Subject: New toy for next year: a tracked robot that follows a drawn line

Hello,

We want a palm-sized robot for children from six up. The child draws a black line on white paper, puts the robot down nearby, and it finds the line and follows it. It should look like a small tracked vehicle with a head and two arms. There is no app and no setting up.

We plan 200,000 a year and aim at 4 euros each, ex works. Our presses have hours to spare, while bought-in content eats our margin. We mould plastics and rubber, cast zinc, weld, print and assemble, with our own toolroom. Outside we have the usual suppliers of stampings, turned parts, springs, wire, motors, electronics, fasteners and cartons.

The box insert takes 140 mm of length, 80 of width and 100 of height, arms forward. Robot and marker together must stay under 100 g; the marker is ours and weighs 9 g.

Lines will be 4 to 10 mm wide. We want at least 60 mm/s along the line, and an hour from a set of shop-bought cells at 3 V, drawing no more than 0.14 W. It should carry 5 g of beads or the like. Each arm should swing 20 degrees in and out by hand and stay there, and the hands should turn over.

Children lean on toys. Please design for 50 N down on the head, 50 N pulling on whatever covers the cells, 20 N down on the far end of whatever carries the beads, and at a hand 15 N sideways or 20 N down. It is used indoors, on tables and floors. EN 71-1 and EN 62115 apply, so a child must not be able to get at the cells or lose the parts that close them in.

Regards,
Product manager, toys

---

**What has to fit into 100 g**

The marker takes 9 g, so the robot gets at most 91. From the volumes of its pieces, with 1 g for wires and small parts, it comes to about 90 g, and the set to 99. With pods and panels in ABS, panels of 1.5 mm and closed webs behind them, the set would be 101 g. So pods and panels are polypropylene, the panels are 1.2 mm thick, and each pod's web is open behind its panel. The cells settle much of the layout. Two AAA cells would run far longer, but they weigh about 23 g, where four LR44 weigh 8. That would bring the set to 99 + 15 = 114 g. So it is four LR44, as two parallel pairs of 3 V, and the hour becomes tight. Everything electrical has to be frugal.

**Tracks that don't touch the floor**

Driven belts are the obvious answer to "tracked". With 45.5 mm between the hubs, the belts scrub sideways in every turn: 0.6 x 0.883 N x 45.5 / 4 = 6.0 N mm. Across belts 56 mm apart that asks 0.11 N, or 1.3 mN m at a hub of 12.2 mm radius, before the belt's own friction. I can count on 1 mN m. So the tracks are rigid pods 2.3 mm clear of the paper, and two 15 mm wheels under the body, 38 mm apart, drive and steer.

A roller 18.3 mm ahead of the axle carries the nose. A second one, 22.2 mm behind, stands 0.3 mm off the paper, so that both tyres always bear. The robot can then rock by 0.3 / 22.2, or 0.8 degrees, which lifts the sensors by 0.25 mm. I accept that. I estimate the empty robot's weight at 1 mm ahead of the axle. Beads in a bin about 30 mm behind it bring that to 0.6 mm behind: (90 x 1 - 5 x 30) / 95 = -0.6. The robot then leans on its rear roller.

**Finding the line without a program**

Two sensors sit 13 mm apart, so a 10 mm line still passes between their centres. One sensor alone would need a fixed threshold, which drifts as the cells fade. Two that are weighed against each other cancel that. One comparator does the weighing and holds its last state, and a second inverts it. Each switches one motor, and the idle motor is braked. On blank paper the robot circles about its braked wheel until it meets a line, then swings along it. But the sensors reach only √(25.5² + 18.3²) = 31 mm from that wheel, and miss a line further off. Without a line, a timer must let the other motor run in between, longer each time, so that the circles widen; how far the robot may then wander on a table has to be worked out.

On half-used cells a stalled motor leaves 2.6 - 0.065 x 6 - 0.3 = 1.9 V. The comparators work down to 1.6 V; a controller that needs 1.8 V would be near its reset.

**Wheels: speed and torque**

Only one wheel runs at a time, so the robot's middle moves at half its speed. At 200 rpm a 15 mm tyre covers 157 mm/s and the middle 79. I expect 70 to 95 mm/s as the cells age.

The motor is a bought 6 x 12 mm coreless type. Three stages, 30:9, 30:10 and 30:10, give 3.33 x 3 x 3 = 30 : 1. At 70% efficiency, 0.15 mN m at stall becomes 3.1 mN m on a full 3 V and about 2 on real cells. Steering and speeding up ask an estimated 0.7. Two stages would leave about 0.7, which is no margin.

Bought gearmotors at perhaps a euro each would take half the cost aim, so we mould the gears, cases and lids ourselves in acetal, which also serves as the bearing. Module 0.3 keeps the train small. Each gearbox with its motor is 23 mm across, without the lid's saddle and lug, and there are only 27 mm between the wheel notches. So the motors overlap, one ahead of the axle and one behind. One case and one lid serve both sides, turned half round.

Under 50 N on the head each tyre carries about 21 N. A saddle on the lid brings the bearing to within 5 mm of the tyre's middle, so the 1.5 mm half-axle sees 21 x 5 / 0.33 = 320 MPa. Leaning sideways can put all 50 N on one tyre, which makes 760 MPa; hard-drawn stainless wire yields at about 1000 or more. It is cut, headed with a collar and knurled for its gear and wheel.

**Arms that a child will pull**

Each arm turns on a ring between a lug of the tray and a tab of the body. One screw draws the two together and sets the friction. A tail 7 mm behind the pivot stops the swing at 25 degrees. A 15 N sideways push at the claw's tip puts 15 x 22.9 / 7 = 49 N on that stop. For an outward push the stop is a wall that runs down to the tray's floor; for an inward one it is a wall under the body's tab. The latter is only about 1.1 mm thick; its bending has to be worked out, and it may need thickening.

The forearm is two halves clamped on a spigot, on which it turns over. With 20 N down at the same tip, the 3.9 mm neck of the spigot sees 20 x 17.5 / 5.8 = 60 MPa. That is beyond ABS, so the ring is glass-filled nylon, which bears about 100 when moist. But the neck's corners are sharp: they need a radius, and the peak stress there a sum.

**Shells, neck and cell door**

At this volume the shells are injection moulded in ABS, and the pods in polypropylene, with walls of about 1.2 mm and mostly 0.7 degrees of draft. Nearly all open in a straight pull. Openings for neck, ears and crown lie across the head's seam, so the two halves close round those pieces without screws of their own. Only the grey bib, with its grooved neck, needs two slides. It is staked into the body and stands on the tray by two legs, which helps to carry a push on the head.

The cells lie in the back of the head, against sprung contacts soldered straight into the control board. The door hooks under the shell with an 8 mm wide toe. With 50 N at the very tip of a toe 1.3 mm thick, its root would see 50 x 1.55 / 2.25 = 34 MPa, close to what ABS takes. That is too little in front of button cells, so the toe is 1.8 mm thick: 34 x (1.3 / 1.8)² = 18 MPa. The door's screw is waisted to 1.5 mm in a 1.8 mm hole, so its 2 mm thread can't drop out.

The bin hangs over the back, on two pegs and one screw. With 20 N on the rim at its far end it levers on the edge of the body and pulls 20 x 27.8 / 6 = 93 N on that screw. Over about 3 mm of full thread that shears the boss at 93 / (π x 2 x 3) = 5 MPa, where ABS takes about 25.

**Wires and assembly**

Ten thin wires run through the neck: four to the motors, four to the sensor board and two to the switch in the tray. They are soldered below and end in one keyed plug. Rollers, switch, sensors and gearboxes go into the tray from above, then arms and pods. The body traps the pods' T-shaped prongs, and six screws from below close it. The back of the head goes on the neck, the loom is plugged in from the front, and the face closes the head with four screws. Cells are changed through the door. The shells open with a screwdriver, but the wheels are pressed on outside the gearbox lids, so the gearboxes are not meant for repair.

**Against the brief**

- Size: met; about 113 x 70.4 x 89.7 mm, within 140 x 80 x 100.
- Mass: about 99 g with the marker on paper, which leaves only 1 g; to be weighed.
- Finding the line: missed where it lies more than 31 mm from the braked wheel. The timer, and how far it may let the robot wander, have to be worked out.
- Line of 4 to 10 mm, and 60 mm/s: to be tested with the current limiter in; 70 to 95 mm/s expected without it.
- 3 V and 0.14 W: to be tested while it runs, since the estimate of 45 mA x 3 V = 0.135 W leaves little margin; missed while a motor is stalled, 65 mA x 3 V = 0.195 W. A current limiter ahead of the motors must hold the total to 46 mA, or 0.138 W, at most; that is so near the running current that both the torque and the speed it leaves have to be worked out.
- One hour: to be tested. Each pair gives 22 mA, and about 25 mAh is usable at that rate, so 1.1 hours. This is the price of the small cells; if they fall short, the current has to come down, as AAA cells are too heavy.
- 5 g carried: on paper the weight then lies 0.6 mm behind the axle, so the robot leans on its rear roller but may run on either; to be tested.
- Arms: each swings 25 degrees both ways, and the hands turn over. With both arms in, claws of 6.9 mm radius at 26.6 mm from the pivot would touch at about 17 degrees when upright and at 11 when turned flat. So the claws have a radius of 5 mm and sit at 19 mm. Half turned, a claw reaches 5.5 mm from its middle: 19 x sin 20° + 5.5 = 12.0 mm, within the 12.2 from each shoulder to the robot's middle, so both arms reach 20 together. That the friction lasts is to be tested.
- Loads on head, door, bin and hands: the sections worked above hold, except that the spigot's corners and the stop under the body's tab are still open; the full paths are to be tested, first the door's toe and the shell's edge over it, which the thicker toe thins by 0.5 mm.
- EN 71-1 and EN 62115: the cells are behind a captive screw; drops and the rest are to be tested.
- 4 euros: not costed, which must be done before tooling. Moulded gearboxes, shared left and right pieces and a board without a program serve it.

The gearboxes are not sealed against hair and dust, and the line sensors are the only feedback. On floors, hair can wind in between hub and saddle; a guard there is still to be designed.

Not yet in the model below:
- timer and limiter, which hold up the control board.
- radii at the corners of the spigot's neck.
- guard against hair between hub and saddle.

design.py (build123d, millimetres) builds the pieces and their assembly, and ends with product, the parts list, where each made piece names the folder of its shop programs. Its other words: bodies: what moves as one, the first standing still; joins: how the copies of a body hold; joints: a tree, each at 0 in the pose drawn; holds_by: the pair that keeps a setting, or hand, or load; stops: copies that meet at the end of a range; couples: gears, screws, belts and cables; rolls: how it runs on the floor; cables: drawn only; order: each copy with the way it comes from, and how far; show: about six seconds of the product at work; along: threaded on before the wire is fixed; beside: lies by the product; yearly: how many are made in a year; spec: the ratings, loads, sizes and flows of such a product; turn: leaves its place by turning; drives: what moves each axis; tools: tool points with their payload. Part 1 of 3:

FILE: design.py
"""Line-following toy robot with dummy tracks. +x is its left, -y its front; the origin lies under the drive axle."""

import math
from functools import cache
from itertools import accumulate

from build123d import *


UP, DOWN, AHEAD, BACK = (0, 0, 1), (0, 0, -1), (0, -1, 0), (0, 1, 0)
SIDES = (1, -1)
CUT, KEEP = Mode.SUBTRACT, Mode.INTERSECT

# Mouldings and their fits
WALL = 1.2
DRAFT = 0.7
GAP = 0.1
MOTOR_GRIP, TYRE_STRETCH, TYRE_BEAD = 0.08, 0.3, 0.25
KNURL_PRESS = 0.02  # under the knurls of the half axles, whose crests stand 0.1 larger and aren't drawn
LEAD_IN = 0.3

# Pan-head tapping screws: thread, length, head diameter, head height
SCREW = (2, 6, 3.8, 1.66)
SMALL_SCREW = (1.7, 5, 3.2, 1.41)
PILOT_D, CLEAR_D, WELL_D, POST_D = 1.6, 2.2, 4.1, 4.2
SMALL_PILOT_D, SMALL_CLEAR_D = 1.35, 1.9
DOOR_SCREW = (2, 10, 3.8, 1.66)
CAPTIVE_NECK, CAPTIVE_HOLE_D = (1.5, 5.6), 1.8  # the door's screw is waisted: it backs right out of its thread, and stays in the door
CUP_D = WELL_D + 2.2
PEG_D = 2

# Wheels and rollers
TYRE_D, RIM_D, WHEEL_W, WHEEL_X = 15, 12.6, 6, 16
AXLE_Z = TYRE_D / 2
TREADS, TREAD_W, SPOKES, HUB_D = 22, 0.7, 5, 3.9
TREAD_RINGS, RING_DEPTH = (1.5, 4.5), 0.25
AXLE_D, AXLE_LENGTH, AXLE_X, AXLE_CHAMFER, HUB_REACH = 1.5, 20, 0.4, 0.2, 1.8
AXLE_COLLAR = (2.4, 0.5)  # the output gear is pressed up to it
ROLLER_D, ROLLER_W = 7, 3.8
ROLLER_PIN = (1.5, 6)
PIN_SEAT = ROLLER_PIN[1] / 2 + GAP
REAR_LIFT = 0.3  # both tyres always bear, and the robot rocks less than a degree between its rollers
FRONT_ROLLER, REAR_ROLLER = (0, -18.3, ROLLER_D / 2), (0, 22.2, ROLLER_D / 2 + REAR_LIFT)

# Tray and body. Rows: height, half width, nose, tail
PLAN = [(0, -1), (0.37, -0.98), (0.7, -0.905), (0.91, -0.78), (0.99, -0.58), (1, -0.3), (1, 0.15), (0.98, 0.55), (0.925, 0.8), (0.77, 0.945), (0.42, 0.99), (0, 1)]
TRAY_Z = 2.5
TRAY_ROWS = [(TRAY_Z, 20, 30.3, 30), (3.4, 20.6, 31.1, 30.7), (6, 21, 32.3, 31.6), (10, 21.3, 33.4, 32.3), (14, 21.5, 34.2, 32.7)]
DECK_Z = 19
SKIRT_ROWS = [(8, 21.5, 35.6, 32.6), (13, 21.4, 34, 32.1), (16, 21.3, 32.2, 31.7), (18, 21, 30, 31.1), (DECK_Z, 19.9, 27.8, 30)]
SPLIT_Z, SLOPE = 11.3, 3
SPLIT = Plane((0, 0, SPLIT_Z), x_dir=(1, 0, 0), z_dir=(0, math.sin(math.radians(SLOPE)), math.cos(math.radians(SLOPE))))
BASE_SCREWS = [(s * x, y) for x, y in ((17.2, -22.1), (14.2, 25.6)) for s in SIDES]
BASE_SEAT_Z = 7
NOTCH_X, NOTCH_Y, ARCH_R = 13.5, 9.5, 9.3
SILL_Z, SILL_FLAT, SILL_SLOPE = 6.2, 1.2, 25  # the wall behind each wheel stiffens the tray's waist, and dips under the axle
TROUGH_Z, TROUGH_Y, TROUGH_ROOM, TROUGH_R = 1.2, (-9.4, 4.2), (-7.7, 2.6), 1.6
TROUGH_RELIEF = (1, 0.9)  # the edge behind each output gear is bevelled, and clears its teeth by 0.4
NOSE_PADS, NOSE_PITCH, NOSE_PAD, NOSE_PAD_Z = 3, 10, (5, 0.2, 1.2), (3.4, 9.8)  # a pad: width, rise, corner
TORSO_Y, TORSO_TOP, TORSO_FLAT = -7.8, 41.4, 21.1
TORSO_ROWS = [(25, 7), (24.4, 13), (22.2, 22), (19.2, 32), (13.5, 42.4)]
BIB_ROWS = [(19.4, 24.8), (18.1, 30), (15.8, 36), (12.5, TORSO_TOP)]
NECKLINE = [(-36, 23.2), (-29.2, 25.3), (-26, 26.9), (-21.7, 31.2), (-15.2, 36.7), (-8, 40.5), (-2, TORSO_TOP)]
BADGE, BADGE_H = [(2.9, 30.2), (7.6, 36), (5.6, 38.5), (0, 37.5)], 0.7
BIB_STUDS, STUD_D, STUD_HEAD, BIB_EAR_T = [(s * 7, 14.2) for s in SIDES], 2.4, (4.8, 1), 2
LEG_X, LEG_Y, LEG_Z = (15.6, 17), (-18.8, -15.6), 12  # the bib's legs, and the ribs of the tray that they stand on
BLOCK_TOP = 29
BLOCK_ROWS = [(DECK_Z - 3, 16.7, 30.2), (BLOCK_TOP, 15.6, 26.6)]
NECK_R = 11.2
NECK_BORE, GROOVE_R, GROOVE_FLAT, GROOVE_Z, NECK_TOP = 14.6, 9.8, 8.8, (44, 45.4), 46.6

# Bin. Rows: height, half width, front, back, corner
BIN_AT = (0, 20, BLOCK_TOP)
BIN_ROWS = [(0, 17.9, -7.3, 26.4, 2.6), (14.2, 21.9, -12.8, 33.8, 3.4)]
BIN_RIM, BIN_STEP, BIN_BOSS = 10.4, (16.7, 20.3), 4.8
BIN_PEGS, BIN_FLOOR = [(s * 10, 1) for s in SIDES], 1.6

# Shoulders and forearms
SHOULDER_X, SHOULDER_Y = 12.2, -36.6
LUG_R, LUG_Z, COLLAR_D, COLLAR_H = 5.6, 12.9, 6.2, 3
RING_R, RING_Z, RING_H = 5.4, 15.8, 4
ARM_Z = RING_Z + RING_H / 2
TAB_R, TAB_Z, TAB_TOP = 5.5, RING_Z + RING_H, 23.6
TAB_NECK, TAB_ROOT_Y = 4.9, -18
SHOULDER_SEAT_Z, PINCH_GAP = 15.4, 0.4
STOP_Y, STOP_T, TAB_WALL_Y, WINDOW_Y = (-32.6, -27.6), 1.6, (-32.3, -20), -25.5
TAIL_REACH, TAIL_T, SWING, ARM_ANGLES = 7, 1.8, 25, (2, -5)
TAIL_ROOM = TAIL_REACH * math.sin(math.radians(SWING)) + PEG_D / 2
ARM_ROOT = 5.7
# The spigot is waisted between two cones of 45 degrees, which carry the forearm like two bearings 6 apart
SPIGOT_D, SPIGOT_FLANGE, SPIGOT_HEAD, SPIGOT_LAND, SPIGOT_WAIST = 3.9, 6, 5.5, 0.25, 0.15
CLAMP_GAP, ARM_BOSS = 0.3, (3.4, 1)
CLAW_AT, CLAW_R, CLAW_BORE, CLAW_MOUTH, CLAW_T = 19, 5, 4.6, 3.5, 2.9  # with both arms in by 20 degrees, the claws clear each other however the hands are turned
ARM_T, ARM_SCREW_AT, ARM_PEG_AT, ARM_SEAT = 4, 10.4, 15, 2.4
ARM_CORE = [(ARM_ROOT, 4), (9.6, 7.5), (15.7, 2.8)]
ARM_PLATE = [(ARM_ROOT, 3.9), (7.8, 5.6), (14.6, 2)]
ARM_BADGE = [(8.2, -2.7), (13, 0), (8.2, 2.7)]
SMALL_PEG_D = 1.6

# Pods: along from the front hub, up, and outward from the inner rim
POD_X, POD_Y, POD_Z, POD_W = 21.6, -21.3, 14.5, 13
POD_HUBS = [(0, 12.2, 7.4, 4, 13), (45.5, 9.8, 5, 2.6, 36.3)]  # place, band radius, hub radius, dish radius, end of its bar
WEB_Z, PANEL_T, PANEL_INSET, BAR_W = 9.6, 1.2, 1.5, 3.2
WEB_WINDOW = (15.5, 32.5, -7, 7)  # saves weight behind the panel
PRONGS = [(8.6, 4, 7.2), (37.5, 2, 3.8)]  # place, half height of stem, of head
PRONG_W, PRONG_REACH, PRONG_HEAD = 3.6, 2.3, 1.6
HOOK_W, HOOK_T, HOOK_BARB, HOOK_NOSE, HOOK_DRAFT = 4.4, 0.95, 0.4, 1.4, 0.55
LEDGE_H = 5.2  # the panel's hooks reach over ledges, so that they bend by 0.45 on a length of 6.5, a strain under 2.5%
HOOK_CATCH = WALL + LEDGE_H + GAP
PANEL_FIELD, FIELD_GROOVE = [(8.6, 11.2), (18.2, 3.2), (31.6, 2.8), (37, 9.6)], (0.8, 0.3)
DIMPLE_ROWS, DIMPLE_PITCH, DIMPLE_R, DIMPLE_DEPTH = [(18, 7.9, 4), (20, 5, 3)], 4.1, 1.7, 0.4

# Head, about the middle of its seam
HEAD_AT = (0, TORSO_Y, 65)
HEAD_WALL = 1.2
SEAM = (28, 24.3, -22.7, 2.4, 3.3)  # half width, top, bottom, fullness above and below
HEAD_BACK, HEAD_DROOP = 34.4, 5.6
# Sections of the face shell by their angle from the top: lean and y of the shoulder, radius and y of the corner, and at the visor, and how round the corner is
FACE_ROWS = [(0, 0.4, -20.4, 20.3, -19, 16.9, -14.6, 0.3), (14, 0.4, -20.3, 20.8, -18.8, 17.3, -14.6, 0.3), (27, 0.4, -20, 22, -18.3, 18.5, -14.5, 0.3), (41, 0.4, -18.9, 24.8, -17.3, 21.3, -13.8, 0.3),
             (50, 0.7, -16.8, 26.3, -15.4, 23.5, -13.1, 0.3), (56, 0.7, -14.6, 27, -13.8, 24.4, -12.8, 0.35), (60, 0.4, -7.7, 27.4, -11.4, 24.8, -12.7, 0.5), (75, 0.4, -8.9, 26.9, -12.3, 25, -13.3, 0.5),
             (90, 0.4, -9.4, 26.6, -13.1, 24.6, -13.7, 0.5), (105, 0.4, -9.5, 27.1, -13.8, 24.2, -14.3, 0.5), (116, 0.6, -9.6, 26.8, -14.4, 21.5, -16, 0.5), (125, 0.7, -10.1, 25.7, -14.9, 20.4, -16.7, 0.5),
             (145, 1.1, -11, 21.4, -16.4, 15.6, -18, 0.5), (163, 0.9, -11.5, 18.9, -16.8, 13.6, -18.2, 0.5), (180, 0.8, -11.6, 18.2, -16.9, 13.1, -18.2, 0.5)]
VISOR_X = (0, 12, 20, 26)
VISOR_ROWS = [(-15, -17.6, -16.8, -14.3, -9.4), (-9, -19.7, -18.8, -16.4, -11.7), (-3, -20.6, -19.7, -17.4, -12.7), (3, -20.4, -19.5, -17.1, -12.5), (9, -19.1, -18.2, -15.7, -11.2),
              (14, -16.9, -16, -13.6, -9.4), (18, -14.2, -13.3, -11.2, -7.4)]
VISOR_EDGE = [(0, -13.4), (18.6, -12.2), (20, -8.7), (24.2, -7), (24.8, 0), (23.3, 9), (20.8, 13.9), (16, 15.9), (8, 16.7), (0, 17)]
VISOR_FLOOR = -8.6
VISOR_Z = 1.5
VISOR_SCREWS, FACE_WINDOW = [(s * 17, VISOR_Z) for s in SIDES], (28, 25, 5)
CHIN_POCKET, CHIN_DEPTH = [(0, -14.8), (20, -13.7), (21.2, -10.4), (30, -10.4), (30, -26)], 16.2
# The brow's core. Rows: distance across, height of its floor, and the y from which that rises along the brow's underside
BROW_ROWS, BROW_SLOPE = [(0, 18.2, -14.4), (8, 17.9, -14.2), (14, 17.5, -13.8), (17, 17, -13.3)], 40
HEAD_SCREWS = [(s * x, z) for x, z in ((17, 17.1), (18, -16.4)) for s in SIDES]
HEAD_PILOTS = (14.4, 14.4, 13.4, 13.4)  # deeper than the screws need, to core out their posts
WELL_LIPS = (6.8, 6.8, 12.6, 12.6)  # the feather edge of each screw well ends square here
HEAD_SPIGOT = 1
CROWN = [(4.9, -9.8), (11.1, 0), (8.4, 3.4), (0, 2)]
CROWN_Z, CROWN_TOP, CROWN_RADII, CROWN_TONGUES = 21.1, 24.7, (150, 55), (-11.8, 4.8)
EAR_BASE = [(0, -10.2), (8.8, -9), (10.6, -7), (10.6, 1.4), (8.8, 3.6), (0, 4.4), (-2.2, 4.2), (-3.8, 2.6), (-3.8, -8.4), (-2.2, -10)]
EAR_PANEL = [(-1.5, -7.4), (8.4, -6.2), (8.4, 0.1), (-1.5, 1)]
EAR_FOOT, EAR_KNEE, EAR_FACE, EAR_FLANGE = 23.6, 27.4, 30, (-11.3, 5.5)
HEAD_GROOVE_Z = -1

# Cell bay for two pairs of LR44 (IEC 60086), its door and contacts
CELL_D, CELL_H, CELL_X, CELL_Y = 11.6, 5.4, 6.5, 22.3
BAY_X, BAY_Z, BAY_FLOOR = 12.5, (-9.8, 1.4), 16.3
SCOOP_X, SCOOP_W, SCOOP_Y = 13.6, 7, 20.6  # a nail reaches under the cells' widest line
DOOR_X, DOOR_Z, DOOR_Y, DOOR_PLAY = 13.7, (-11.9, 3.8), 27, 0.15
DOOR_LEAN, DOOR_PIVOT_Y, DOOR_SWING = 10, 31.6, 28  # the door swings out about its lower edge, and its upper edges lean to let it
TOE_X, TOE_T, TOE_REACH = 4, 1.8, 1.4
TONGUE_R, TONGUE_ROOT, TONGUE_FACE_Y, TONGUE_Y, TONGUE_T, DOOR_SCREW_Z = 3.8, (1, 6), 28, 24.6, 1.4, 9.8
SCREW_ROOM = (3.6, CAPTIVE_NECK[1] - TONGUE_T + 2 * GAP)  # for the thread of the door's screw when it is undone
STRIP_T, CONTACT_Y, TAG_W, TAG_END = 0.15, (BAY_FLOOR, 26.6), 1.6, 11.6
LIP_T, LIP_X, GROOVE_W = 0.7, 3, 0.2  # each contact's frame slides into two grooves, behind lips
CONTACT_Z = (BAY_Z[0] - LIP_T - GROOVE_W, BAY_Z[1] + LIP_T + GROOVE_W)
BARB_Y, BARB_H, BARB_BITE = (18, 19.6, 20.2), 0.2, 0.04
CONTACT_X, CONTACT_CORNER, TAG_SLOT, LEG_HOLE_D = 3.8, 0.3, (1.9, 1), 0.8
LEAF_W, LEAF_SLOT, LEAF_ROOT, LEAF_ANGLE, LEAF_RADIUS = 3.6, 0.6, 25.6, 8, 0.6
LEAF_PRELOAD = 7  # degrees: two leaves press a pair of cells with 1.6 N, and a pair of the shortest, 5.0 high, with 0.8 N

# Boards
BOARD_T = 1
CONTROL_Y, CONTROL_X, CONTROL_Z = 13.6, 13, (-13, 11.4)
CONTROL_SCREWS = [(s * 9.4, 8) for s in SIDES]
CONTACT_HOLES = [(s * CELL_X, z) for z in (CONTACT_Z[1] - STRIP_T / 2, CONTACT_Z[0] + STRIP_T / 2) for s in SIDES]
SOCKET_Z, SOCKET, PLUG_GRIP, LOOM_WAYS = -5.6, (12, 2.9, 4.25), 2, 10  # JST SH, top entry
LOOM_BOW = 9
SENSOR_X, SENSOR_Y, LAMP_PITCH = 6.5, FRONT_ROLLER[1], 4
LAMP_D, LAMP_H, LAMP_FLANGE, LEG_PITCH = 2.9, 4.6, (3.2, 1), 2.54  # T-1 package
WINDOW = (4.8, 8.5)
SENSOR_Z, SENSOR_BOARD_T = 9.2, 0.8
SENSOR_SCREWS = [(s * 11.7, 1.4) for s in SIDES]
SENSOR_EDGE = [(12.7, 4.5), (14.3, 2.9), (14.3, -1), (9, -8.8)]
SENSOR_PADS = [(3 * (k - 1.5), -6.6) for k in range(4)]
SWITCH_AT = (10, 17.5, 5.1)
SWITCH, SWITCH_THROW, SWITCH_PITCH, SWITCH_PIN, KNOB = (8.6, 3.7, 3.6), 2, 2.5, 2.8, (1.5, 3)  # slide switch SS12D00-G3
COVER_Z = SWITCH_AT[2] + SWITCH[2]
COVER_SCREWS, COVER_T = [(s * 7.6, 23.6) for s in SIDES], 1.6

# Gearbox, about the axle: x to the rear, y up, z outward from the robot's middle. 30 : 1 in three stages
MODULE, SHIFT, BACKLASH = 0.3, 0.3, 0.06
# The wheels have long teeth and take all the backlash: the contact ratio is 1.4, and near 1.2 with every bearing's play taken up
PINION_FORM, WHEEL_FORM = (SHIFT, 1, 1.4, 0), (-SHIFT, 1.15, 1.25, BACKLASH)  # shift, addendum and dedendum in modules, thinning
BEARING_PLAY, PIN_PLAY, GEAR_CLEAR, BORE_LEAD = 0.1, 0.02, 0.25, 0.2
MOTOR_TEETH, PINION_TEETH, WHEEL_TEETH = 9, 10, 30
STAGE_ANGLES = (159, 115, 158)
GEAR_W, CLUSTER_H, PINION_H, PINION_HUB = 1.3, 3.7, 2.3, (3, 1)
PINION_BORE = 0.79  # on a knurled motor shaft, whose crests stand 0.1 larger and aren't drawn
CASE_FLOOR, LID_Z, CASE_R = 4.4, 11.2, 6.1
CLUSTER_Z, OUTPUT_Z = (6.7, 4.8), 8.8
GEAR_PIN, GEAR_PIN_Z = (1, 10), 1.4
MOTOR_D, MOTOR_LENGTH, MOTOR_SHAFT = 6, 12, (0.8, 3.6)
SLEEVE_D, SLEEVE_LENGTH, FINGER_W, FINGER_BARB = 8.6, 4.5, 2.6, 0.7
LID_SCREWS, LID_LOBE = [(4.3, 5.4), (-6.5, 14.1)], 1.9
CASE_FORK, LID_FORK, FORK_T = (8.3, 1, 8.6), (-12.6, 5.8, 15.2), 1.3
CASE_SOLE = TROUGH_Z + WALL - AXLE_Z
COLLAR_Z = LID_Z - GAP - AXLE_COLLAR[1]
SADDLE_R, SADDLE_Y, SADDLE_END = 2, (-0.5, 2.2), WHEEL_X - HUB_REACH - 2 * GAP

# Marker, along its length from the cap's end
MARKER_AT, MARKER_ANGLE = (-14.7, -90.1), 29.5
MARKER_CAP, MARKER_D, MARKER_CAP_D, MARKER_BARREL, MARKER_LENGTH = (20, 32), 12, 13, 105, 108.5


def tan(angle):
    return math.tan(math.radians(angle))


def step(start, length, angle):
    return (start[0] + length * math.cos(math.radians(angle)), start[1] + length * math.sin(math.radians(angle)))


SECOND_AXIS = step((0, 0), MODULE * (PINION_TEETH + WHEEL_TEETH) / 2, STAGE_ANGLES[0])
FIRST_AXIS = step(SECOND_AXIS, MODULE * (PINION_TEETH + WHEEL_TEETH) / 2, STAGE_ANGLES[1])
MOTOR_AXIS = step(FIRST_AXIS, MODULE * (MOTOR_TEETH + WHEEL_TEETH) / 2, STAGE_ANGLES[2])
CLUSTER_AXES = (SECOND_AXIS, FIRST_AXIS)
FROM_BEHIND = Plane((0, 0, 0), x_dir=(-1, 0, 0), z_dir=BACK)


# Shapes that the pieces share


def rod(start, way, length, d, draft=0):
    """A round post or hole that narrows by its draft along the way."""
    plane = Plane(start, z_dir=way)
    return Solid.make_cone(d / 2, d / 2 - length * tan(draft), length, plane) if draft else Solid.make_cylinder(d / 2, length, plane)


def pilot(start, way, length, d=PILOT_D, draft=DRAFT, lead=LEAD_IN):
    """The hole for a tapping screw or a pin, with its lead-in."""
    return rod(start, way, length, d, draft).fuse(rod(start, way, 1.5 * lead, d + 2 * lead, 45))


def ring_of(points, z=0):
    return Wire.make_polygon([(*p, z) for p in points])


def slab(x0, x1, y0, y1, z0, z1, draft=0, plane=Plane.XY):
    """A block that narrows by its draft from z0 to z1."""
    (x0, x1), (y0, y1), lean = sorted((x0, x1)), sorted((y0, y1)), abs(z1 - z0) * tan(draft)
    foot = Plane((x0, y1 if z1 > z0 else y0, z0), x_dir=(1, 0, 0), z_dir=AHEAD if z1 > z0 else BACK)
    return plane * Solid.make_wedge(x1 - x0, abs(z1 - z0), y1 - y0, lean, lean, x1 - x0 - lean, y1 - y0 - lean, foot)


def both_sides(half):
    """A closed outline from its half on +x."""
    return half + [(-x, y) for x, y in reversed(half) if x]


def above_and_below(half):
    return half + [(x, -y) for x, y in reversed(half)]


def belt(circles, inset=0, z=0):
    """The taut outline round circles (x, y, radius), listed anticlockwise."""
    circles = [(x, y, r - inset) for x, y, r in circles]
    pairs = list(zip(circles, circles[1:] + circles[:1]))
    normals = [math.degrees(math.atan2(b[1] - a[1], b[0] - a[0]) - math.acos((a[2] - b[2]) / math.dist(a[:2], b[:2]))) for a, b in pairs]
    edges = []
    for (a, b), before, after in zip(pairs, normals[-1:] + normals, normals):
        arc = [(*step(a, a[2], before + (after - before) % 360 * part), z) for part in (0, 0.5, 1)]
        edges += [Edge.make_three_point_arc(*arc), Edge.make_line(arc[2], (*step(b, b[2], after), z))]
    return Wire(edges)


def belted(circles, z0, z1, inset=0, draft=DRAFT):
    return Solid.make_loft([belt(circles, inset, z0), belt(circles, inset + abs(z1 - z0) * tan(draft), z1)], ruled=True)


def gear_outline(teeth, shift, addendum, dedendum, thinning):
    """Involute teeth of 20 degrees, the first on +x."""
    pitch, pressure = MODULE * teeth / 2, math.radians(20)
    base, tip, root = pitch * math.cos(pressure), pitch + MODULE * (addendum + shift), pitch - MODULE * (dedendum - shift)
    involute = lambda a: math.tan(a) - a
    thick = (MODULE * (math.pi / 2 + 2 * shift * math.tan(pressure)) - thinning) / (2 * pitch)
    half = lambda r: math.degrees(thick + involute(pressure) - involute(math.acos(min(base / r, 1))))
    foot, edges = max(base, root), []
    for k in range(teeth):
        at = lambda r, side, tooth=k: step((0, 0), r, 360 * tooth / teeth + side * half(r))
        for side in SIDES:
            edges.append(Edge.make_three_point_arc(at(foot, side), at((foot + tip) / 2, side), at(tip, side)))
            if foot > root:
                edges.append(Edge.make_line(at(root, side), at(foot, side)))
        edges += [Edge.make_line(at(tip, -1), at(tip, 1)), Edge.make_line(at(root, 1), at(root, -1, k + 1))]
    return Face(Wire.combine(edges)[0])


# Tray and body


def hull(rows, inset=0):
    """A smooth solid through the robot's plan at each row's height."""
    def plan(z, width, nose, tail):
        points = [(x * (width - inset), y * ((nose if y < 0 else tail) - inset), z) for x, y in both_sides(PLAN)]
        return Wire([Edge.make_spline(points, periodic=True, parameters=run)])
    rim = both_sides(PLAN)
    run = list(accumulate((math.hypot(2 * (a[0] - b[0]), 3 * (a[1] - b[1])) for a, b in zip(rim, rim[1:] + rim[:1])), initial=0))
    return Solid.make_loft([plan(*row) for row in rows])


def tray_room(inset=WALL):
    return hull([(TRAY_Z + inset, *TRAY_ROWS[1][1:]), *TRAY_ROWS[2:4], (17, 21.6, 34.6, 32.9)], inset)


def over_split(lift=0):
    return slab(-80, 80, -80, 80, lift, 80, plane=SPLIT)


def pod_place(side):
    return Plane((side * POD_X, POD_Y, POD_Z), x_dir=(0, 1, -tan(SLOPE)), z_dir=(side, 0, 0))


def prong_slots(prong, way, start=None):
    """Where the pods' stems pass through the side walls: slots that end above (way 1) or below (-1) the stem."""
    at, stem, _ = prong
    half, lean = PRONG_W / 2 + 0.15, 2 * stem * tan(SLOPE + 1)
    start = at - half if start is None else start
    outline = [(start, stem + GAP), (at + half, stem + GAP), (at + half + lean, -stem - 1), (start - lean, -stem - 1)]
    return [pod_place(s) * Solid.extrude(Face(ring_of([(x, y * way * s) for x, y in outline], -PRONG_REACH - 0.9)), (0, 0, 5)) for s in SIDES]


def prong_pads(prong, z0, z1, half=3):
    """Pads inside the side walls, on which a prong's heads bear."""
    return [slab(s * (POD_X - PRONG_REACH), s * 20.6, POD_Y + prong[0] - half, POD_Y + prong[0] + half, z0, z1, DRAFT) for s in SIDES]


def tail_stops(z0):
    """The upright walls behind the shoulder rings, on their inner sides."""
    x = SHOULDER_X - TAIL_ROOM + GAP
    return [slab(s * (x - STOP_T), s * x, *STOP_Y, 2, TAB_Z - GAP, 0.5) & slab(-20, 20, -40, 0, z0, 30) for s in SIDES]


def lug_roots():
    """Behind each lug the wall is thickened, from the stop on one side to a rib on the other, both of which run down to the floor"""
    inner, outer = SHOULDER_X - TAIL_ROOM - 0.6, SHOULDER_X + TAIL_ROOM - 0.15
    return [block for s in SIDES for block in (slab(s * inner, s * outer, STOP_Y[0], -29.2, 2, RING_Z, 0.5), slab(s * (outer - 1.6), s * outer, -31, WINDOW_Y - 0.3, 2, RING_Z, 0.5))]


def lug_outline(side, radius, back, half_width, z):
    """Round about the shoulder's pivot, with a neck that runs back to the body."""
    rise = math.sqrt(radius ** 2 - half_width ** 2)
    x, y = side * SHOULDER_X, SHOULDER_Y
    neck = Wire.make_polygon([(x + half_width, y + rise, z), (x + half_width, back, z), (x - half_width, back, z), (x - half_width, y + rise, z)], close=False)
    return Wire([Edge.make_three_point_arc(neck @ 1, (x, y - radius, z), neck @ 0), *neck.edges()])


def tray_openings():
    """Windows, roller slots and the switch's slot, as outlines in the floor."""
    with BuildSketch() as sketch:
        with Locations(*[(s * SENSOR_X, SENSOR_Y) for s in SIDES]):
            SlotOverall(WINDOW[1], WINDOW[0], rotation=90)
        with Locations(FRONT_ROLLER[:2], REAR_ROLLER[:2]):
            SlotOverall(ROLLER_D + 1.4, ROLLER_W + 0.5, rotation=90)
        with Locations(SWITCH_AT[:2]):
            Rectangle(SWITCH_THROW + KNOB[0] + 0.8, KNOB[0] + 0.5)
    return sketch.sketch


def wheel_notches():
    return [slab(s * NOTCH_X, s * 26, -NOTCH_Y - 0.1, NOTCH_Y + 0.1, 0, 14, 0.6) for s in SIDES]


def nose_pads():
    width, rise, corner = NOSE_PAD
    with BuildPart() as pads:
        with BuildSketch(Plane.XZ.offset(27)):
            with Locations((0, sum(NOSE_PAD_Z) / 2)):
                with GridLocations(NOSE_PITCH, 0, NOSE_PADS, 1):
                    RectangleRounded(width, NOSE_PAD_Z[1] - NOSE_PAD_Z[0], corner)
        extrude(amount=10)
        add(hull(TRAY_ROWS, -rise), mode=KEEP)
    return pads.part


def trough():
    """The bulge under the left gearbox."""
    with BuildPart() as bulge:
        add(slab(-0.7, NOTCH_X, *TROUGH_Y, TRAY_Z, TROUGH_Z, 25))
        fillet(bulge.edges().filter_by(Axis.X).group_by(Axis.Z)[0], TROUGH_R)
    return bulge.part


def trough_room():
    (front, back), (reach, drop), bottom, top = TROUGH_ROOM, TROUGH_RELIEF, TROUGH_Z + WALL, TRAY_Z + WALL + GAP
    start = CASE_FLOOR - WALL - 0.2
    side = [(front, bottom), (back, bottom), (back, top - drop), (back + reach, top), (front, top)]
    return Solid.extrude(Face(Plane.YZ * ring_of(side, start)), (NOTCH_X - 1 - start, 0, 0))


def make_tray():
    floor = TRAY_Z + WALL
    dip = Plane.YZ.offset(-NOTCH_X - 0.4) * Solid.extrude(Face(ring_of(both_sides([(SILL_FLAT, SILL_Z), step((SILL_FLAT, SILL_Z), 20, SILL_SLOPE)]))), (0, 0, 2 * NOTCH_X + 0.8))
    walls = [slab(s * (NOTCH_X - 1), s * 26, -NOTCH_Y - 1.2, NOTCH_Y + 1.2, 0, 14, 0.6) - dip for s in SIDES]
    cups = [rod((x, y, 1), UP, BASE_SEAT_Z + WALL, CUP_D + 0.4, DRAFT) for x, y in BASE_SCREWS]
    room = tray_room().cut(*walls).cut(*cups, *tail_stops(0)).cut(*lug_roots()).cut(*prong_pads(PRONGS[0], 3, 16), *prong_pads(PRONGS[1], 3, 16))
    with BuildPart() as tray:
        add(hull(TRAY_ROWS))
        add(nose_pads())
        add(over_split(), mode=CUT)
        for s in SIDES:
            extrude(Face(lug_outline(s, LUG_R, -29, TAIL_ROOM - 0.2, LUG_Z)), RING_Z - LUG_Z, dir=UP)
        add(room, mode=CUT)
        add(tail_stops(12.5) + [root & over_split() for root in lug_roots()])
        # One rib braces the two stops against each other; four tie the wheel notches to the screw wells, and the front two carry the bib's legs
        brace = SHOULDER_X - TAIL_ROOM - STOP_T / 2
        add(slab(-brace, brace, STOP_Y[1] - 1.3, STOP_Y[1], 2, ARM_Z - 0.6, 0.5) & slab(-20, 20, -40, 0, floor, 30))
        add([slab(s * LEG_X[0], s * LEG_X[1], LEG_Y[0] - 0.7, -NOTCH_Y - 0.6, floor, LEG_Z, DRAFT) for s in SIDES])
        add([slab(s * (NOTCH_X - 0.9), s * (NOTCH_X + 0.8), NOTCH_Y + 0.5, BASE_SCREWS[2][1] - 2.6, floor, SWITCH_AT[2] + 2.4, DRAFT) for s in SIDES])
        # Troughs under the gearboxes, and under the roller pins
        for turn in (0, 180):
            add(Rot(0, 0, turn) * trough())
            add(Rot(0, 0, turn) * trough_room(), mode=CUT)
            for y, up, x in (CASE_FORK, LID_FORK):
                add(Rot(0, 0, turn) * rod((x, y, floor), UP, AXLE_Z + up - floor, POST_D + 0.1, DRAFT))
                add(Rot(0, 0, turn) * pilot((x, y, AXLE_Z + up), DOWN, 5.3), mode=CUT)
        add(slab(-PIN_SEAT - 1.2, PIN_SEAT + 1.2, REAR_ROLLER[1] - 2, REAR_ROLLER[1] + 2, floor, floor + REAR_LIFT))
        for _, y, z in (FRONT_ROLLER, REAR_ROLLER):
            add(rod((-PIN_SEAT - 1.4, y, ROLLER_D / 2), (1, 0, 0), 2 * PIN_SEAT + 2.8, ROLLER_PIN[0] + 2.2) & slab(-9, 9, y - 3, y + 3, 0, floor))
            add([rod((-PIN_SEAT, y, z), (1, 0, 0), 2 * PIN_SEAT, ROLLER_PIN[0] + GAP), slab(-PIN_SEAT, PIN_SEAT, y - 0.8, y + 0.8, z, 6)], mode=CUT)
        # Switch pocket over a finger recess
        x, y, z = SWITCH_AT
        add(slab(x - 5.6, x + 5.6, y - 3.4, y + 3.4, floor, z + 2.4, DRAFT))
        add([slab(x - SWITCH[0] / 2 - GAP, x + SWITCH[0] / 2 + GAP, y - SWITCH[1] / 2 - GAP, y + SWITCH[1] / 2 + GAP, z, z + 3), slab(x - 4.1, x + 4.1, y - 2.4, y + 2.4, TRAY_Z, z - 1.1, 30)], mode=CUT)
        extrude(tray_openings(), 6, mode=CUT)
        add(wheel_notches(), mode=CUT)
        add(prong_slots(PRONGS[0], -1), mode=CUT)
        # Posts for the sensor hood and the switch cover
        for (x, y), top in [((x, SENSOR_Y + y), SENSOR_Z - WALL) for x, y in SENSOR_SCREWS] + [(at, COVER_Z) for at in COVER_SCREWS]:
            add(rod((x, y, floor), UP, top - floor, POST_D, DRAFT))
            add(pilot((x, y, top), DOWN, top - floor + 0.3), mode=CUT)
        # Collars for the shoulder rings, and the six screw wells
        with BuildPart() as collars:
            add([rod((s * SHOULDER_X, SHOULDER_Y, RING_Z), UP, COLLAR_H, COLLAR_D) for s in SIDES])
            chamfer(collars.edges().group_by(Axis.Z)[-1], LEAD_IN)
        for (x, y), foot, seat in [(at, TRAY_Z - 1, BASE_SEAT_Z) for at in BASE_SCREWS] + [((s * SHOULDER_X, SHOULDER_Y), LUG_Z, SHOULDER_SEAT_Z) for s in SIDES]:
            add([rod((x, y, foot), UP, seat - foot, WELL_D + 0.1, DRAFT), rod((x, y, seat), UP, WALL, CLEAR_D), rod((x, y, seat + WALL), UP, 6, POST_D + GAP, -DRAFT)], mode=CUT)
    return tray.part


def turned(rows, grow=0, at=(0, 0, 0)):
    """A solid of revolution about z through rows (radius, height)."""
    points = [(r + grow, 0, z) for r, z in rows]
    rim = Wire([Edge.make_spline(points), *Wire.make_polygon([points[-1], (0, 0, rows[-1][1]), (0, 0, rows[0][1]), points[0]], close=False).edges()])
    return Pos(*at) * Rot(0, 0, 90) * Solid.revolve(Face(rim), 360, Axis.Z)


def rear_block(inset=0):
    rings = [Pos(0, (back - inset) / 2, z - inset * (z == BLOCK_TOP)) * Wire.make_rect(2 * (width - inset), back - inset) for z, width, back in BLOCK_ROWS]
    return Solid.make_loft([ring.fillet_2d(3 - inset, ring.vertices()) for ring in rings], ruled=True)


def over_neckline(drop=0):
    points = [(-30, y, z - drop) for y, z in NECKLINE]
    rim = Wire([Edge.make_spline(points, [(0, 1, 0.25), BACK]), *Wire.make_polygon([points[-1], (-30, 20, TORSO_TOP - drop), (-30, 20, 50), (-30, NECKLINE[0][0], 50), points[0]], close=False).edges()])
    return Solid.extrude(Face(rim), (60, 0, 0))


def body_room(slack=0):
    """The hollow of skirt, torso and rear block."""
    skirt = hull([(7, 21.5, 35.9, 32.7), *SKIRT_ROWS[1:3], (DECK_Z - WALL + slack, 20.9, 30, 31.1)], WALL + 0.1 - slack)
    torso = turned([(23.2, 6), (22.6, 13), (20.5, 21), *BIB_ROWS, (11.3, 43)], GAP + slack, (0, TORSO_Y, 0))
    return skirt.fuse(torso & slab(WALL - TORSO_FLAT - slack, TORSO_FLAT - WALL + slack, -40, 40, 7.5, 44, 0.6), rear_block(WALL - slack))


def side_openings():
    """The wheel arches, which run on into the slots for the rear prongs, and the slots for the front ones."""
    arches = [rod((s * 17, 0, AXLE_Z), (s, 0, 0), 10, 2 * ARCH_R) for s in SIDES]
    return arches + prong_slots(PRONGS[1], 1, -POD_Y) + prong_slots(PRONGS[0], 1)


def shoulder_windows():
    return [slab(s * (SHOULDER_X - TAB_R - 0.2), s * (SHOULDER_X + TAIL_ROOM + 0.05), -45, WINDOW_Y, 11, TAB_Z, 0.6) for s in SIDES]


def tab_edge(y):
    """From the pivot to the tab's outer edge, which steps in behind the round end and widens toward the torso."""
    waist = SHOULDER_Y + math.sqrt(TAB_R ** 2 - TAB_NECK ** 2)
    return TAB_NECK + (TAB_R - TAB_NECK) * (y - waist) / (TAB_ROOT_Y - waist)


def tab_outline(side, inset, z):
    r, neck = TAB_R - inset, TAB_NECK - inset
    corners = [(neck, SHOULDER_Y + math.sqrt(r ** 2 - neck ** 2)), (r, TAB_ROOT_Y), (-r, TAB_ROOT_Y), (-r, SHOULDER_Y)]
    root = Wire.make_polygon([(side * (SHOULDER_X + x), y, z) for x, y in corners], close=False)
    return Wire([Edge.make_three_point_arc(root @ 1, (side * SHOULDER_X, SHOULDER_Y - r, z), root @ 0), *root.edges()])


def tab_walls(front, back):
    """The walls under the tabs' outer edges, which stop the shoulder rings' tails."""
    def outline(side, z):
        lean = (TAB_Z - z) * tan(DRAFT)
        outer = [(side * (SHOULDER_X + tab_edge(y) + lean), y) for y in (front + lean, back)]
        return ring_of([(side * SHOULDER_X, front + lean), *outer, (side * SHOULDER_X, back)], z)
    return [Solid.make_loft([outline(s, 11), outline(s, TAB_Z)], ruled=True) for s in SIDES]


def stud_heads():
    """The heads that are staked hot over the bib's ears."""
    return [rod((x, y, BIB_ROWS[0][1]), DOWN, STUD_HEAD[1], STUD_HEAD[0], 15) for x, y in BIB_STUDS]


def make_body():
    post_z = BASE_SEAT_Z + WALL
    posts = [rod((x, y, post_z), UP, 22, POST_D, -DRAFT) for x, y in BASE_SCREWS]
    ties = [slab(x, math.copysign(24, x), y - 0.9, y + 0.9, 30, 12.9, 0.5) for x, y in BASE_SCREWS[:2]]
    bib_posts = [rod((x, y, BIB_ROWS[0][1] + BIB_EAR_T), UP, 1.6, POST_D, -2) for x, y in BIB_STUDS]
    pads = prong_pads(PRONGS[0], 25, 17.5, 1.6) + prong_pads(PRONGS[1], 18.5, 10.9)
    well = rod(BIN_AT, DOWN, BIN_BOSS + WALL, CUP_D + 0.4, DRAFT)
    with BuildPart() as body:
        add(turned(TORSO_ROWS, at=(0, TORSO_Y, 0)))
        add(over_neckline(), mode=CUT)
        fillet(body.edges().filter_by(lambda e: e.geom_type != GeomType.LINE and min(v.Z for v in e.vertices()) > NECKLINE[1][1]), 0.8)
        add(slab(-TORSO_FLAT, TORSO_FLAT, -40, 40, 9, 44, 0.6), mode=KEEP)
        add(hull(SKIRT_ROWS))
        add(rear_block())
        fillet(body.faces().filter_by(Plane.XY).filter_by(lambda f: abs(f.center().Z - BLOCK_TOP) < 0.01).edges().filter_by(lambda e: e.center().Y > 14), 0.6)
        for s in SIDES:
            tab = [tab_outline(s, inset, z) for inset, z in ((0, TAB_Z), (0.1, TAB_TOP - 0.9), (1.1, TAB_TOP))]
            add(Solid.make_loft(tab, ruled=True))
        add(tab_walls(*TAB_WALL_Y))
        add(body_room().fuse(slab(-30, 30, -45, 45, -15, 0, plane=SPLIT)).cut(*posts).cut(*ties, *bib_posts, well).cut(*pads), mode=CUT)
        add(shoulder_windows(), mode=CUT)
        add(side_openings(), mode=CUT)
        add([pilot((x, y, post_z), UP, 8) for x, y in BASE_SCREWS], mode=CUT)
        # Each tab is cored out round its post. The post stops short of the lug, so that the screw sets how hard the ring is pinched
        for s in SIDES:
            x, y, foot = s * SHOULDER_X, SHOULDER_Y, SHOULDER_SEAT_Z + WALL + PINCH_GAP
            add(rod((x, y, TAB_Z), UP, TAB_TOP - TAB_Z - 1.4, 2 * TAB_R - 2.6, 3), mode=CUT)
            add(slab(x - 3, x + 3, y + 4.8, WINDOW_Y - 0.3, TAB_Z, TAB_TOP - 1.4, 3), mode=CUT)
            add(rod((x, y, foot), UP, TAB_TOP - 1 - foot, POST_D, -DRAFT))
            add(pilot((x, y, foot), UP, TAB_TOP - WALL - foot), mode=CUT)
        add([rod((x, y, BIB_ROWS[0][1]), UP, BIB_EAR_T, STUD_D) for x, y in BIB_STUDS] + stud_heads())
        add([rod(BIN_AT, DOWN, BIN_BOSS, POST_D + 0.3, DRAFT), rod(BIN_AT, DOWN, 8, CLEAR_D)], mode=CUT)
        add([rod((x, BIN_AT[1] + y, BLOCK_TOP), DOWN, WALL, PEG_D + GAP) for x, y in BIN_PEGS], mode=CUT)
    return body.part


def bib_room(slack=0):
    rows = [(19.4, 23.5), *BIB_ROWS[1:3], (13.2 - 0.7 * slack, TORSO_TOP - 1.3 + slack)]
    throat = rod((0, 0, TORSO_TOP - 2), UP, GROOVE_Z[0] - TORSO_TOP + 0.7 + slack, 2 * (NECK_R - 1.3 + slack), 2)
    return turned(rows, slack - WALL).fuse(throat, rod((0, 0, TORSO_TOP), UP, 6, NECK_BORE + 0.3 + 2 * slack, 1.5))


def neck_groove(grow=0):
    """The groove's core: round, with a flat on each side that keys the head."""
    flat, end = GROOVE_FLAT + grow, GROOVE_FLAT + grow - 12 * tan(1)
    return rod((0, 0, GROOVE_Z[0] - 3), UP, 8, 2 * (GROOVE_R + grow)) & Solid.extrude(Face(ring_of(both_sides([(end, -12), (flat, 0), (end, 12)]), 30)), (0, 0, 30))


def make_bib():
    foot = BIB_ROWS[0][1]
    with BuildPart() as bib:
        add(turned(BIB_ROWS))
        add(rod((0, 0, TORSO_TOP), UP, NECK_TOP - TORSO_TOP, 2 * NECK_R))
        chamfer(bib.edges().group_by(Axis.Z)[-1], 0.3)
        add(slab(-13, 13, -13, 13, *GROOVE_Z) - neck_groove(), mode=CUT)
        with BuildSketch(Plane.XZ.offset(12), mode=Mode.PRIVATE) as badge:
            with BuildLine():
                rim = Polyline(*[(-x, z) for x, z in BADGE[2::-1]], *BADGE[:3])
                ThreePointArc(rim @ 1, BADGE[3], rim @ 0)
            make_face()
        add(extrude(badge.sketch, 8, dir=AHEAD, mode=Mode.PRIVATE) & turned(BIB_ROWS, BADGE_H))
        # A push on the head goes through two ears into the body and through two legs into the tray
        for x, y in BIB_STUDS:
            with BuildSketch(Plane.XY.offset(foot)):
                SlotCenterPoint((x, y - TORSO_Y - 4), (x, y - TORSO_Y), STUD_D + 4)
            extrude(amount=BIB_EAR_T)
            add(rod((x, y - TORSO_Y, foot), UP, BIB_EAR_T, STUD_D + 2 * GAP), mode=CUT)
        add(bib_room(), mode=CUT)
        length = foot - LEG_Z - GAP / 2
        skirt = rod((0, 0, foot), DOWN, length, 2 * BIB_ROWS[0][0] - GAP, 0.5) - rod((0, 0, foot), DOWN, length, 2 * (BIB_ROWS[0][0] - 1.35), -0.5)
        add([skirt & slab(0, s * 22, LEG_Y[0] - TORSO_Y, LEG_Y[1] - TORSO_Y, foot, LEG_Z, 0.6) for s in SIDES])
    return bib.part


def bin_body(inset=0):
    def rim(z):
        _, width, front, back, corner = (a + (b - a) * z / BIN_ROWS[1][0] for a, b in zip(*BIN_ROWS))
        width, front, back, corner = width - inset, front + inset, back - inset, corner - 0.6 * inset
        return ring_of(both_sides([(width - corner, front), (width, front + corner), (width, back - corner), (width - corner, back)]), z)
    return Solid.make_loft([rim(inset), rim(BIN_ROWS[1][0] + inset)], ruled=True)


def over_bin_rim():
    top = BIN_ROWS[1][0]
    side = [(-40, BIN_RIM), (BIN_STEP[0], BIN_RIM), (BIN_STEP[1], top), (60, top), (60, 50), (-40, 50)]
    return Solid.extrude(Face(Plane.YZ * ring_of(side, -50)), (100, 0, 0))


def make_bin():
    with BuildPart() as skip:
        add(bin_body())
        add(over_bin_rim(), mode=CUT)
        add(bin_body(WALL) & slab(-40, 40, -40, 40, BIN_FLOOR, 20), mode=CUT)
        add([rod((0, 0, 0), DOWN, BIN_BOSS, POST_D + 0.1, DRAFT), *[rod((x, y, 0), DOWN, 2, PEG_D, 2) for x, y in BIN_PEGS]])
        add(pilot((0, 0, -BIN_BOSS), UP, BIN_BOSS + 0.6), mode=CUT)
    return skip.part


# Arms


def spigot(play=0):
    """Flange, cone, waist, cone and head. The play is round the flange and the head; the cones have none."""
    flange, waist, head = SPIGOT_FLANGE / 2, SPIGOT_D / 2, SPIGOT_HEAD / 2
    stations = list(accumulate((SPIGOT_LAND, flange - waist, SPIGOT_WAIST, head - waist, SPIGOT_LAND), initial=ARM_ROOT))
    shifts, radii = (0, -play, 0, 0, play, play), (flange + play, flange + play, waist, waist, head + play, head + play)
    side = [(x + shift, r) for x, shift, r in zip(stations, shifts, radii)]
    return Solid.revolve(Face(ring_of([(ARM_ROOT, 0), *side, (side[-1][0], 0)])), 360, Axis.X)


def make_shoulder_ring():
    """About its pivot at half height; the spigot points along +x."""
    with BuildPart() as ring:
        Cylinder(RING_R, RING_H)
        chamfer(ring.edges().filter_by(GeomType.CIRCLE), 0.2)
        add([rod((RING_R - 1, 0, 0), (1, 0, 0), ARM_ROOT - RING_R + 1, SPIGOT_D), spigot()])
        extrude(Face(belt([(-TAIL_REACH, 0, PEG_D / 2), (1.2 - RING_R, 0, 1.8)])), TAIL_T, dir=DOWN)
        add(rod((-TAIL_REACH, 0, 0), UP, 1.6, PEG_D - 0.2))
        Cylinder(COLLAR_D / 2 + GAP, RING_H, mode=CUT)
    return ring.part


def forearm_half():
    """What both halves share: along +x from the shoulder's pivot, on the joint face z = 0."""
    with BuildPart() as half:
        with BuildSketch():
            with Locations((CLAW_AT, 0)):
                Circle(CLAW_R)
                Circle(CLAW_BORE / 2, mode=CUT)
                Rectangle(CLAW_R + 1, CLAW_MOUTH, align=(Align.MIN, Align.CENTER), mode=CUT)
            fillet(vertices().filter_by(lambda v: v.X > CLAW_AT + 4), 1)
        extrude(amount=CLAW_T)
        fillet(half.edges().group_by(Axis.Z)[-1], 0.8)
        core = [(ARM_CORE, 0), (ARM_CORE, CLAW_T - 1.1), ([(x, y - 0.9) for x, y in ARM_CORE], CLAW_T - 0.2)]
        add(Solid.make_loft([ring_of(above_and_below(points), z) for points, z in core], ruled=True))
        plate = [(ARM_PLATE, 0), ([(x, y - 0.05) for x, y in ARM_PLATE], ARM_T - 0.4), ([(x + lean, y - 0.45) for (x, y), lean in zip(ARM_PLATE, (0.4, 0.1, -0.4))], ARM_T)]
        add(Solid.make_loft([ring_of(above_and_below(points), z) for points, z in plate], ruled=True))
        add(spigot(GAP), mode=CUT)
    return half.part


def make_forearm_outer():
    with BuildPart() as half:
        add(forearm_half())
        with BuildSketch(Plane.XY.offset(ARM_T)):
            Polygon(*ARM_BADGE, align=None)
        extrude(amount=0.5, taper=35)
        add([rod((ARM_SCREW_AT, 0, 0), DOWN, ARM_BOSS[1], ARM_BOSS[0]), rod((ARM_PEG_AT, 0, 0), DOWN, 1.4, SMALL_PEG_D, 3)])
        add(pilot((ARM_SCREW_AT, 0, -ARM_BOSS[1]), UP, ARM_BOSS[1] + SMALL_SCREW[1] - ARM_SEAT + 0.6, SMALL_PILOT_D), mode=CUT)
    return half.part


def clamp_gap():
    """The inner half stands off the outer one at the root, so that the screw draws both onto the spigot's cones."""
    return slab(ARM_ROOT, ARM_SCREW_AT + 3.5, -9, 9, 0, CLAMP_GAP)


def make_forearm_inner():
    with BuildPart() as half:
        add(forearm_half())
        add(clamp_gap(), mode=CUT)
        add([rod((ARM_SCREW_AT, 0, 0), UP, ARM_BOSS[1] + CLAMP_GAP, ARM_BOSS[0] + 0.15), rod((ARM_SCREW_AT, 0, 0), UP, ARM_T, SMALL_CLEAR_D)], mode=CUT)
        add(rod((ARM_SCREW_AT, 0, ARM_SEAT), UP, 2, SMALL_SCREW[2] + 0.3, -3), mode=CUT)
        add(rod((ARM_PEG_AT, 0, 0), UP, 1.6, SMALL_PEG_D + GAP), mode=CUT)
    return half.part


# Pods

POD_BAND = [(at, 0, r) for at, r, *_ in POD_HUBS]


def hub_outlines(grow=0):
    with BuildSketch() as sketch:
        for at, _, r, dish, end in POD_HUBS:
            with Locations((at, 0)):
                Circle(r + grow)
            with Locations(((at + end) / 2, 0)):
                SlotOverall(abs(end - at) + 2 * grow, BAR_W + 2 * grow)
    return sketch.sketch


def prong_windows(z0, z1):
    """The windows through which the mould reaches the backs of the prongs' heads."""
    return [slab(at - PRONG_W / 2 - 0.4, at + PRONG_W / 2 + 0.4, s * (stem - 0.15), s * (head + 0.4), z1, z0, DRAFT) for at, stem, head in PRONGS for s in SIDES]


def round_hubs(section, width):
    """A section, given outward from a hub's rim and by its height, swept a short way round each hub at the pod's ends."""
    shapes = []
    for (at, _, r, *_), end in zip(POD_HUBS, (180, 0)):
        arc = math.degrees(width / (r + 1))
        shapes.append(Pos(at, 0) * Rot(0, 0, end - arc / 2) * Solid.revolve(Face(Plane.XZ * ring_of([(r + x, z) for x, z in section])), arc, Axis.Z))
    return shapes


def pod_notch():
    return slab(-POD_Y - NOTCH_Y + 0.5, -POD_Y + NOTCH_Y + 0.7, -16, -7.8, -1, 2)

def make_left_pod():
    top = WEB_Z + WALL
    with BuildPart() as pod:
        add(belted(POD_BAND, 0, POD_W))
        add([belted(POD_BAND, 0, WEB_Z, WALL), belted(POD_BAND, top, POD_W, WALL + 0.2, -1)], mode=CUT)
        fillet(pod.edges().group_by(Axis.Z)[-1], 0.4)
        for at, _, r, dish, end in POD_HUBS:
            with BuildPart() as hub:
                with Locations((at, 0, top)):
                    Cylinder(r, POD_W + 0.1 - top, align=(Align.CENTER, Align.CENTER, Align.MIN))
                    with Locations((0, 0, 1.1)):
                        Cylinder(dish, 2, align=(Align.CENTER, Align.CENTER, Align.MIN), mode=CUT)
                fillet(hub.edges().group_by(Axis.Z)[-1], 0.4)
            start = at + math.copysign(dish - 2, end - at)
            with BuildPart() as bar:
                with BuildSketch(Plane.XY.offset(top)):
                    with Locations(((start + end) / 2, 0)):
                        SlotOverall(abs(end - start), BAR_W)
                extrude(amount=POD_W + 0.6 - top)
                fillet(bar.edges().group_by(Axis.Z)[-1], 0.5)
            add(rod((at, 0, WEB_Z), UP, 1.1, 2 * r - 2.8, 3), mode=CUT)
        for at, stem, head in PRONGS:
            add(slab(at - PRONG_W / 2 - 0.2, at + PRONG_W / 2 + 0.2, -stem - 0.3, stem + 0.3, WEB_Z, -PRONG_REACH, 1))
            add([slab(at + s * 0.7, at + s * 4, 1.2 - stem, stem - 1.2, WEB_Z, -PRONG_REACH, -DRAFT) for s in SIDES], mode=CUT)
        add(prong_windows(-PRONG_REACH, top), mode=CUT)
        add(slab(*WEB_WINDOW, WEB_Z, top, -DRAFT), mode=CUT)
        for at, stem, head in PRONGS:
            add([slab(at - PRONG_W / 2, at + PRONG_W / 2, s * (stem - 1), s * head, -PRONG_REACH, -PRONG_REACH - PRONG_HEAD, 3) for s in SIDES])
            add(slab(at - 0.55, at + 0.55, -stem, stem, -PRONG_REACH, -PRONG_REACH - PRONG_HEAD))
        room, ledge = HOOK_T + HOOK_BARB + 3 * GAP, WEB_Z - LEDGE_H
        add(round_hubs([(GAP / 2, WEB_Z), (-1.1, WEB_Z), (-1, ledge), (0, ledge)], HOOK_W))
        add(round_hubs([(GAP / 2, WEB_Z), (room, WEB_Z), (room, top), (GAP / 2, top)], HOOK_W + 0.5), mode=CUT)
        add(pod_notch(), mode=CUT)
    return pod.part


def make_right_pod():
    with BuildPart() as pod:
        add(mirror(make_left_pod(), Plane.XZ, mode=Mode.PRIVATE))
    return pod.part


def make_pod_panel():
    with BuildPart() as panel:
        add(belted(POD_BAND, 0, PANEL_T, PANEL_INSET))
        extrude(hub_outlines(GAP), PANEL_T, mode=CUT)
        with BuildSketch(Plane.XY.offset(PANEL_T)):
            with BuildLine() as border:
                Polyline(*PANEL_FIELD)
                offset(amount=FIELD_GROOVE[0] / 2, kind=Kind.INTERSECTION)
            make_face(border.edges())
            mirror(about=Plane.XZ)
        extrude(amount=-FIELD_GROOVE[1], mode=CUT)
        dimples = [(x + k * DIMPLE_PITCH, s * (y - k * DIMPLE_PITCH * tan(SLOPE)), PANEL_T + DIMPLE_R - DIMPLE_DEPTH) for x, y, count in DIMPLE_ROWS for k in range(count) for s in SIDES]
        with Locations(*dimples):
            Sphere(DIMPLE_R, rotation=(90, 0, 0), mode=CUT)
        # A hook at each end springs over its ledge inside the pod
        back, catch, tip = GAP + HOOK_T, -HOOK_CATCH, -HOOK_CATCH - HOOK_NOSE
        nose = [(back - GAP, tip), (2 * GAP, tip), (-HOOK_BARB, catch - 0.3), (-HOOK_BARB, catch)]
        add(round_hubs([(GAP, 0), (back, 0), *nose, (GAP - HOOK_CATCH * tan(HOOK_DRAFT), catch)], HOOK_W))
    return panel.part


# Head


def oval_point(angle, width, top, bottom, above, below):
    """The point of an oval at that angle from its top; above and below say how full it is (2: an ellipse)."""
    up, across = step((0, 0), 1, angle)
    power, height = (above, top) if up > 0 else (below, -bottom)
    r = (abs(across / width) ** power + abs(up / height) ** power) ** (-1 / power)
    return r * across, r * up


def oval(y, mid, *shape):
    points = [(x, y, mid + z) for x, z in (oval_point(180 - k * 10, *shape) for k in range(36))]
    return Wire([Edge.make_spline(points, periodic=True, parameters=list(range(37)))])


def face_section(angle, inset):
    """The curve from the seam into the visor's opening, at that angle from the top."""
    a, b = next((a, b) for a, b in zip(FACE_ROWS, FACE_ROWS[1:]) if abs(angle) <= b[0])
    _, lean, shoulder, corner_r, corner_y, end_r, end_y, blunt = (u + (v - u) * (abs(angle) - a[0]) / (b[0] - a[0]) for u, v in zip(a, b))
    r = math.hypot(*oval_point(angle, *SEAM))
    at = lambda radius, y: Vector((radius - inset) * math.sin(math.radians(angle)), y * (1 - inset / 15), (radius - inset) * math.cos(math.radians(angle)))
    before, corner, after = at(r - lean, shoulder), at(corner_r, corner_y), at(end_r, end_y)
    points = [at(r, 0), at(r - 0.35 * lean, shoulder / 2), before, corner + (before - corner) * blunt, corner, corner + (after - corner) * blunt, after, at(0.7 * end_r, -16)]
    return Wire([Edge.make_bspline(points, [0, 0, *range(7), 6, 6], 2)])


@cache
def helmet_front(inset=0):
    sections = [face_section(angle, inset) for angle in range(-180, 180, 4)]
    skin = Shell.make_loft(sections + sections[:1])
    return Solid(Shell(skin.faces() + [Face(Wire([rim])) for rim in skin.edges() if rim.is_closed]))


@cache
def helmet_rear(inset=0):
    width, top, bottom, above, below = SEAM
    sections = []
    for angle in (*range(0, 81, 10), 87):
        size, back = step((0, 0), 1, angle)
        mid = -HEAD_DROOP * (1 - size)
        size *= 1 - 0.01 * back
        sections.append(oval((HEAD_BACK - inset) * back, mid, (width - inset) * size, (top - inset) * size, (bottom + inset) * size, above - 0.3 * back, below - 0.2 * back))
    return Solid.make_loft(sections)


def behind(rows, across, inset=0):
    """All that lies behind a face; each row gives a height and the face's y at each distance across."""
    sections = []
    for z, *ys in rows:
        half = [(x, y + inset, z) for x, y in zip(across, ys)]
        points = [(-x, y, z) for x, y, z in half[:0:-1]] + half
        sections.append(Wire([Edge.make_spline(points, parameters=[p[0] for p in points]), *Wire.make_polygon([points[-1], (across[-1], 8, z), (-across[-1], 8, z), points[0]], close=False).edges()]))
    return Solid.make_loft(sections)


def visor_prism(inset, y0, y1, draft=0):
    """The visor's outline, drawn from y0 to y1."""
    def edge(inset, y):
        half = [(x * (1 - inset / 24), y, 1.6 + (z - 1.6) * (1 - inset / 15.2)) for x, z in VISOR_EDGE]
        other = [(-x, y, z) for x, y, z in half]
        return Wire([Edge.make_three_point_arc(other[1], half[0], half[1]), Edge.make_three_point_arc(*half[1:4]), Edge.make_spline(half[3:] + other[-2:2:-1]), Edge.make_three_point_arc(*other[3:0:-1])])
    return Solid.make_loft([edge(inset, y0), edge(inset + abs(y1 - y0) * tan(draft), y1)], ruled=True)


def crown_prism(grow, z0, z1):
    half = [(x + grow * (x > 0), y + grow * ((y > 0) - (y < 0)), z0) for x, y in CROWN]
    other = [(-x, y, z) for x, y, z in half]
    rim = Wire([*Wire.make_polygon(other[2::-1] + half[:3], close=False).edges(), Edge.make_three_point_arc(half[2], half[3], other[2])])
    return Solid.extrude(Face(rim), (0, 0, z1 - z0))


def ear_rim(inset, x):
    """The ear's outline, seen from the side."""
    return Plane.YZ * ring_of([(3.4 + (y - 3.4) * (1 - inset / 7.2), -2.9 + (z + 2.9) * (1 - inset / 7.2)) for y, z in EAR_BASE], x)


def seam_notches(reach=8):
    """The openings for crown, ears and neck, which the two shells close round."""
    ears = [Solid.make_loft([ear_rim(-GAP, s * x) for x in (EAR_FOOT, EAR_FOOT + reach)], ruled=True) for s in SIDES]
    neck = Pos(0, 0, -HEAD_AT[2]) * neck_groove(GAP).fuse(rod((0, 0, GROOVE_Z[0] + GAP), DOWN, reach, 2 * (NECK_R + GAP)))
    return [crown_prism(GAP, CROWN_Z, CROWN_Z + reach), *ears, neck]


def neck_pad(plane):
    return slab(-14, 14, -26, GROOVE_Z[1] - GAP - HEAD_AT[2], 0, 20, -DRAFT, plane)


def ear_backs(plane, length):
    """Blades behind the ears, which keep them from being pushed in."""
    return [slab(s * (EAR_FOOT - 1.9), s * (EAR_FOOT - 0.3), -6, 0, 0, length, -0.5, plane) for s in SIDES]


def brow_core(slack=0):
    def side(x, floor, knee):
        knee = (knee - slack, floor - slack + (VISOR_FLOOR - knee) * tan(DRAFT))
        tip = step(knee, 14, 180 - BROW_SLOPE)
        return Plane.YZ * ring_of([(VISOR_FLOOR + 2, floor - slack), knee, tip, (VISOR_FLOOR + 2, tip[1])], x)
    return Solid.make_loft([side(*row) for row in [(-x, *rest) for x, *rest in BROW_ROWS[:0:-1]] + BROW_ROWS], ruled=True)
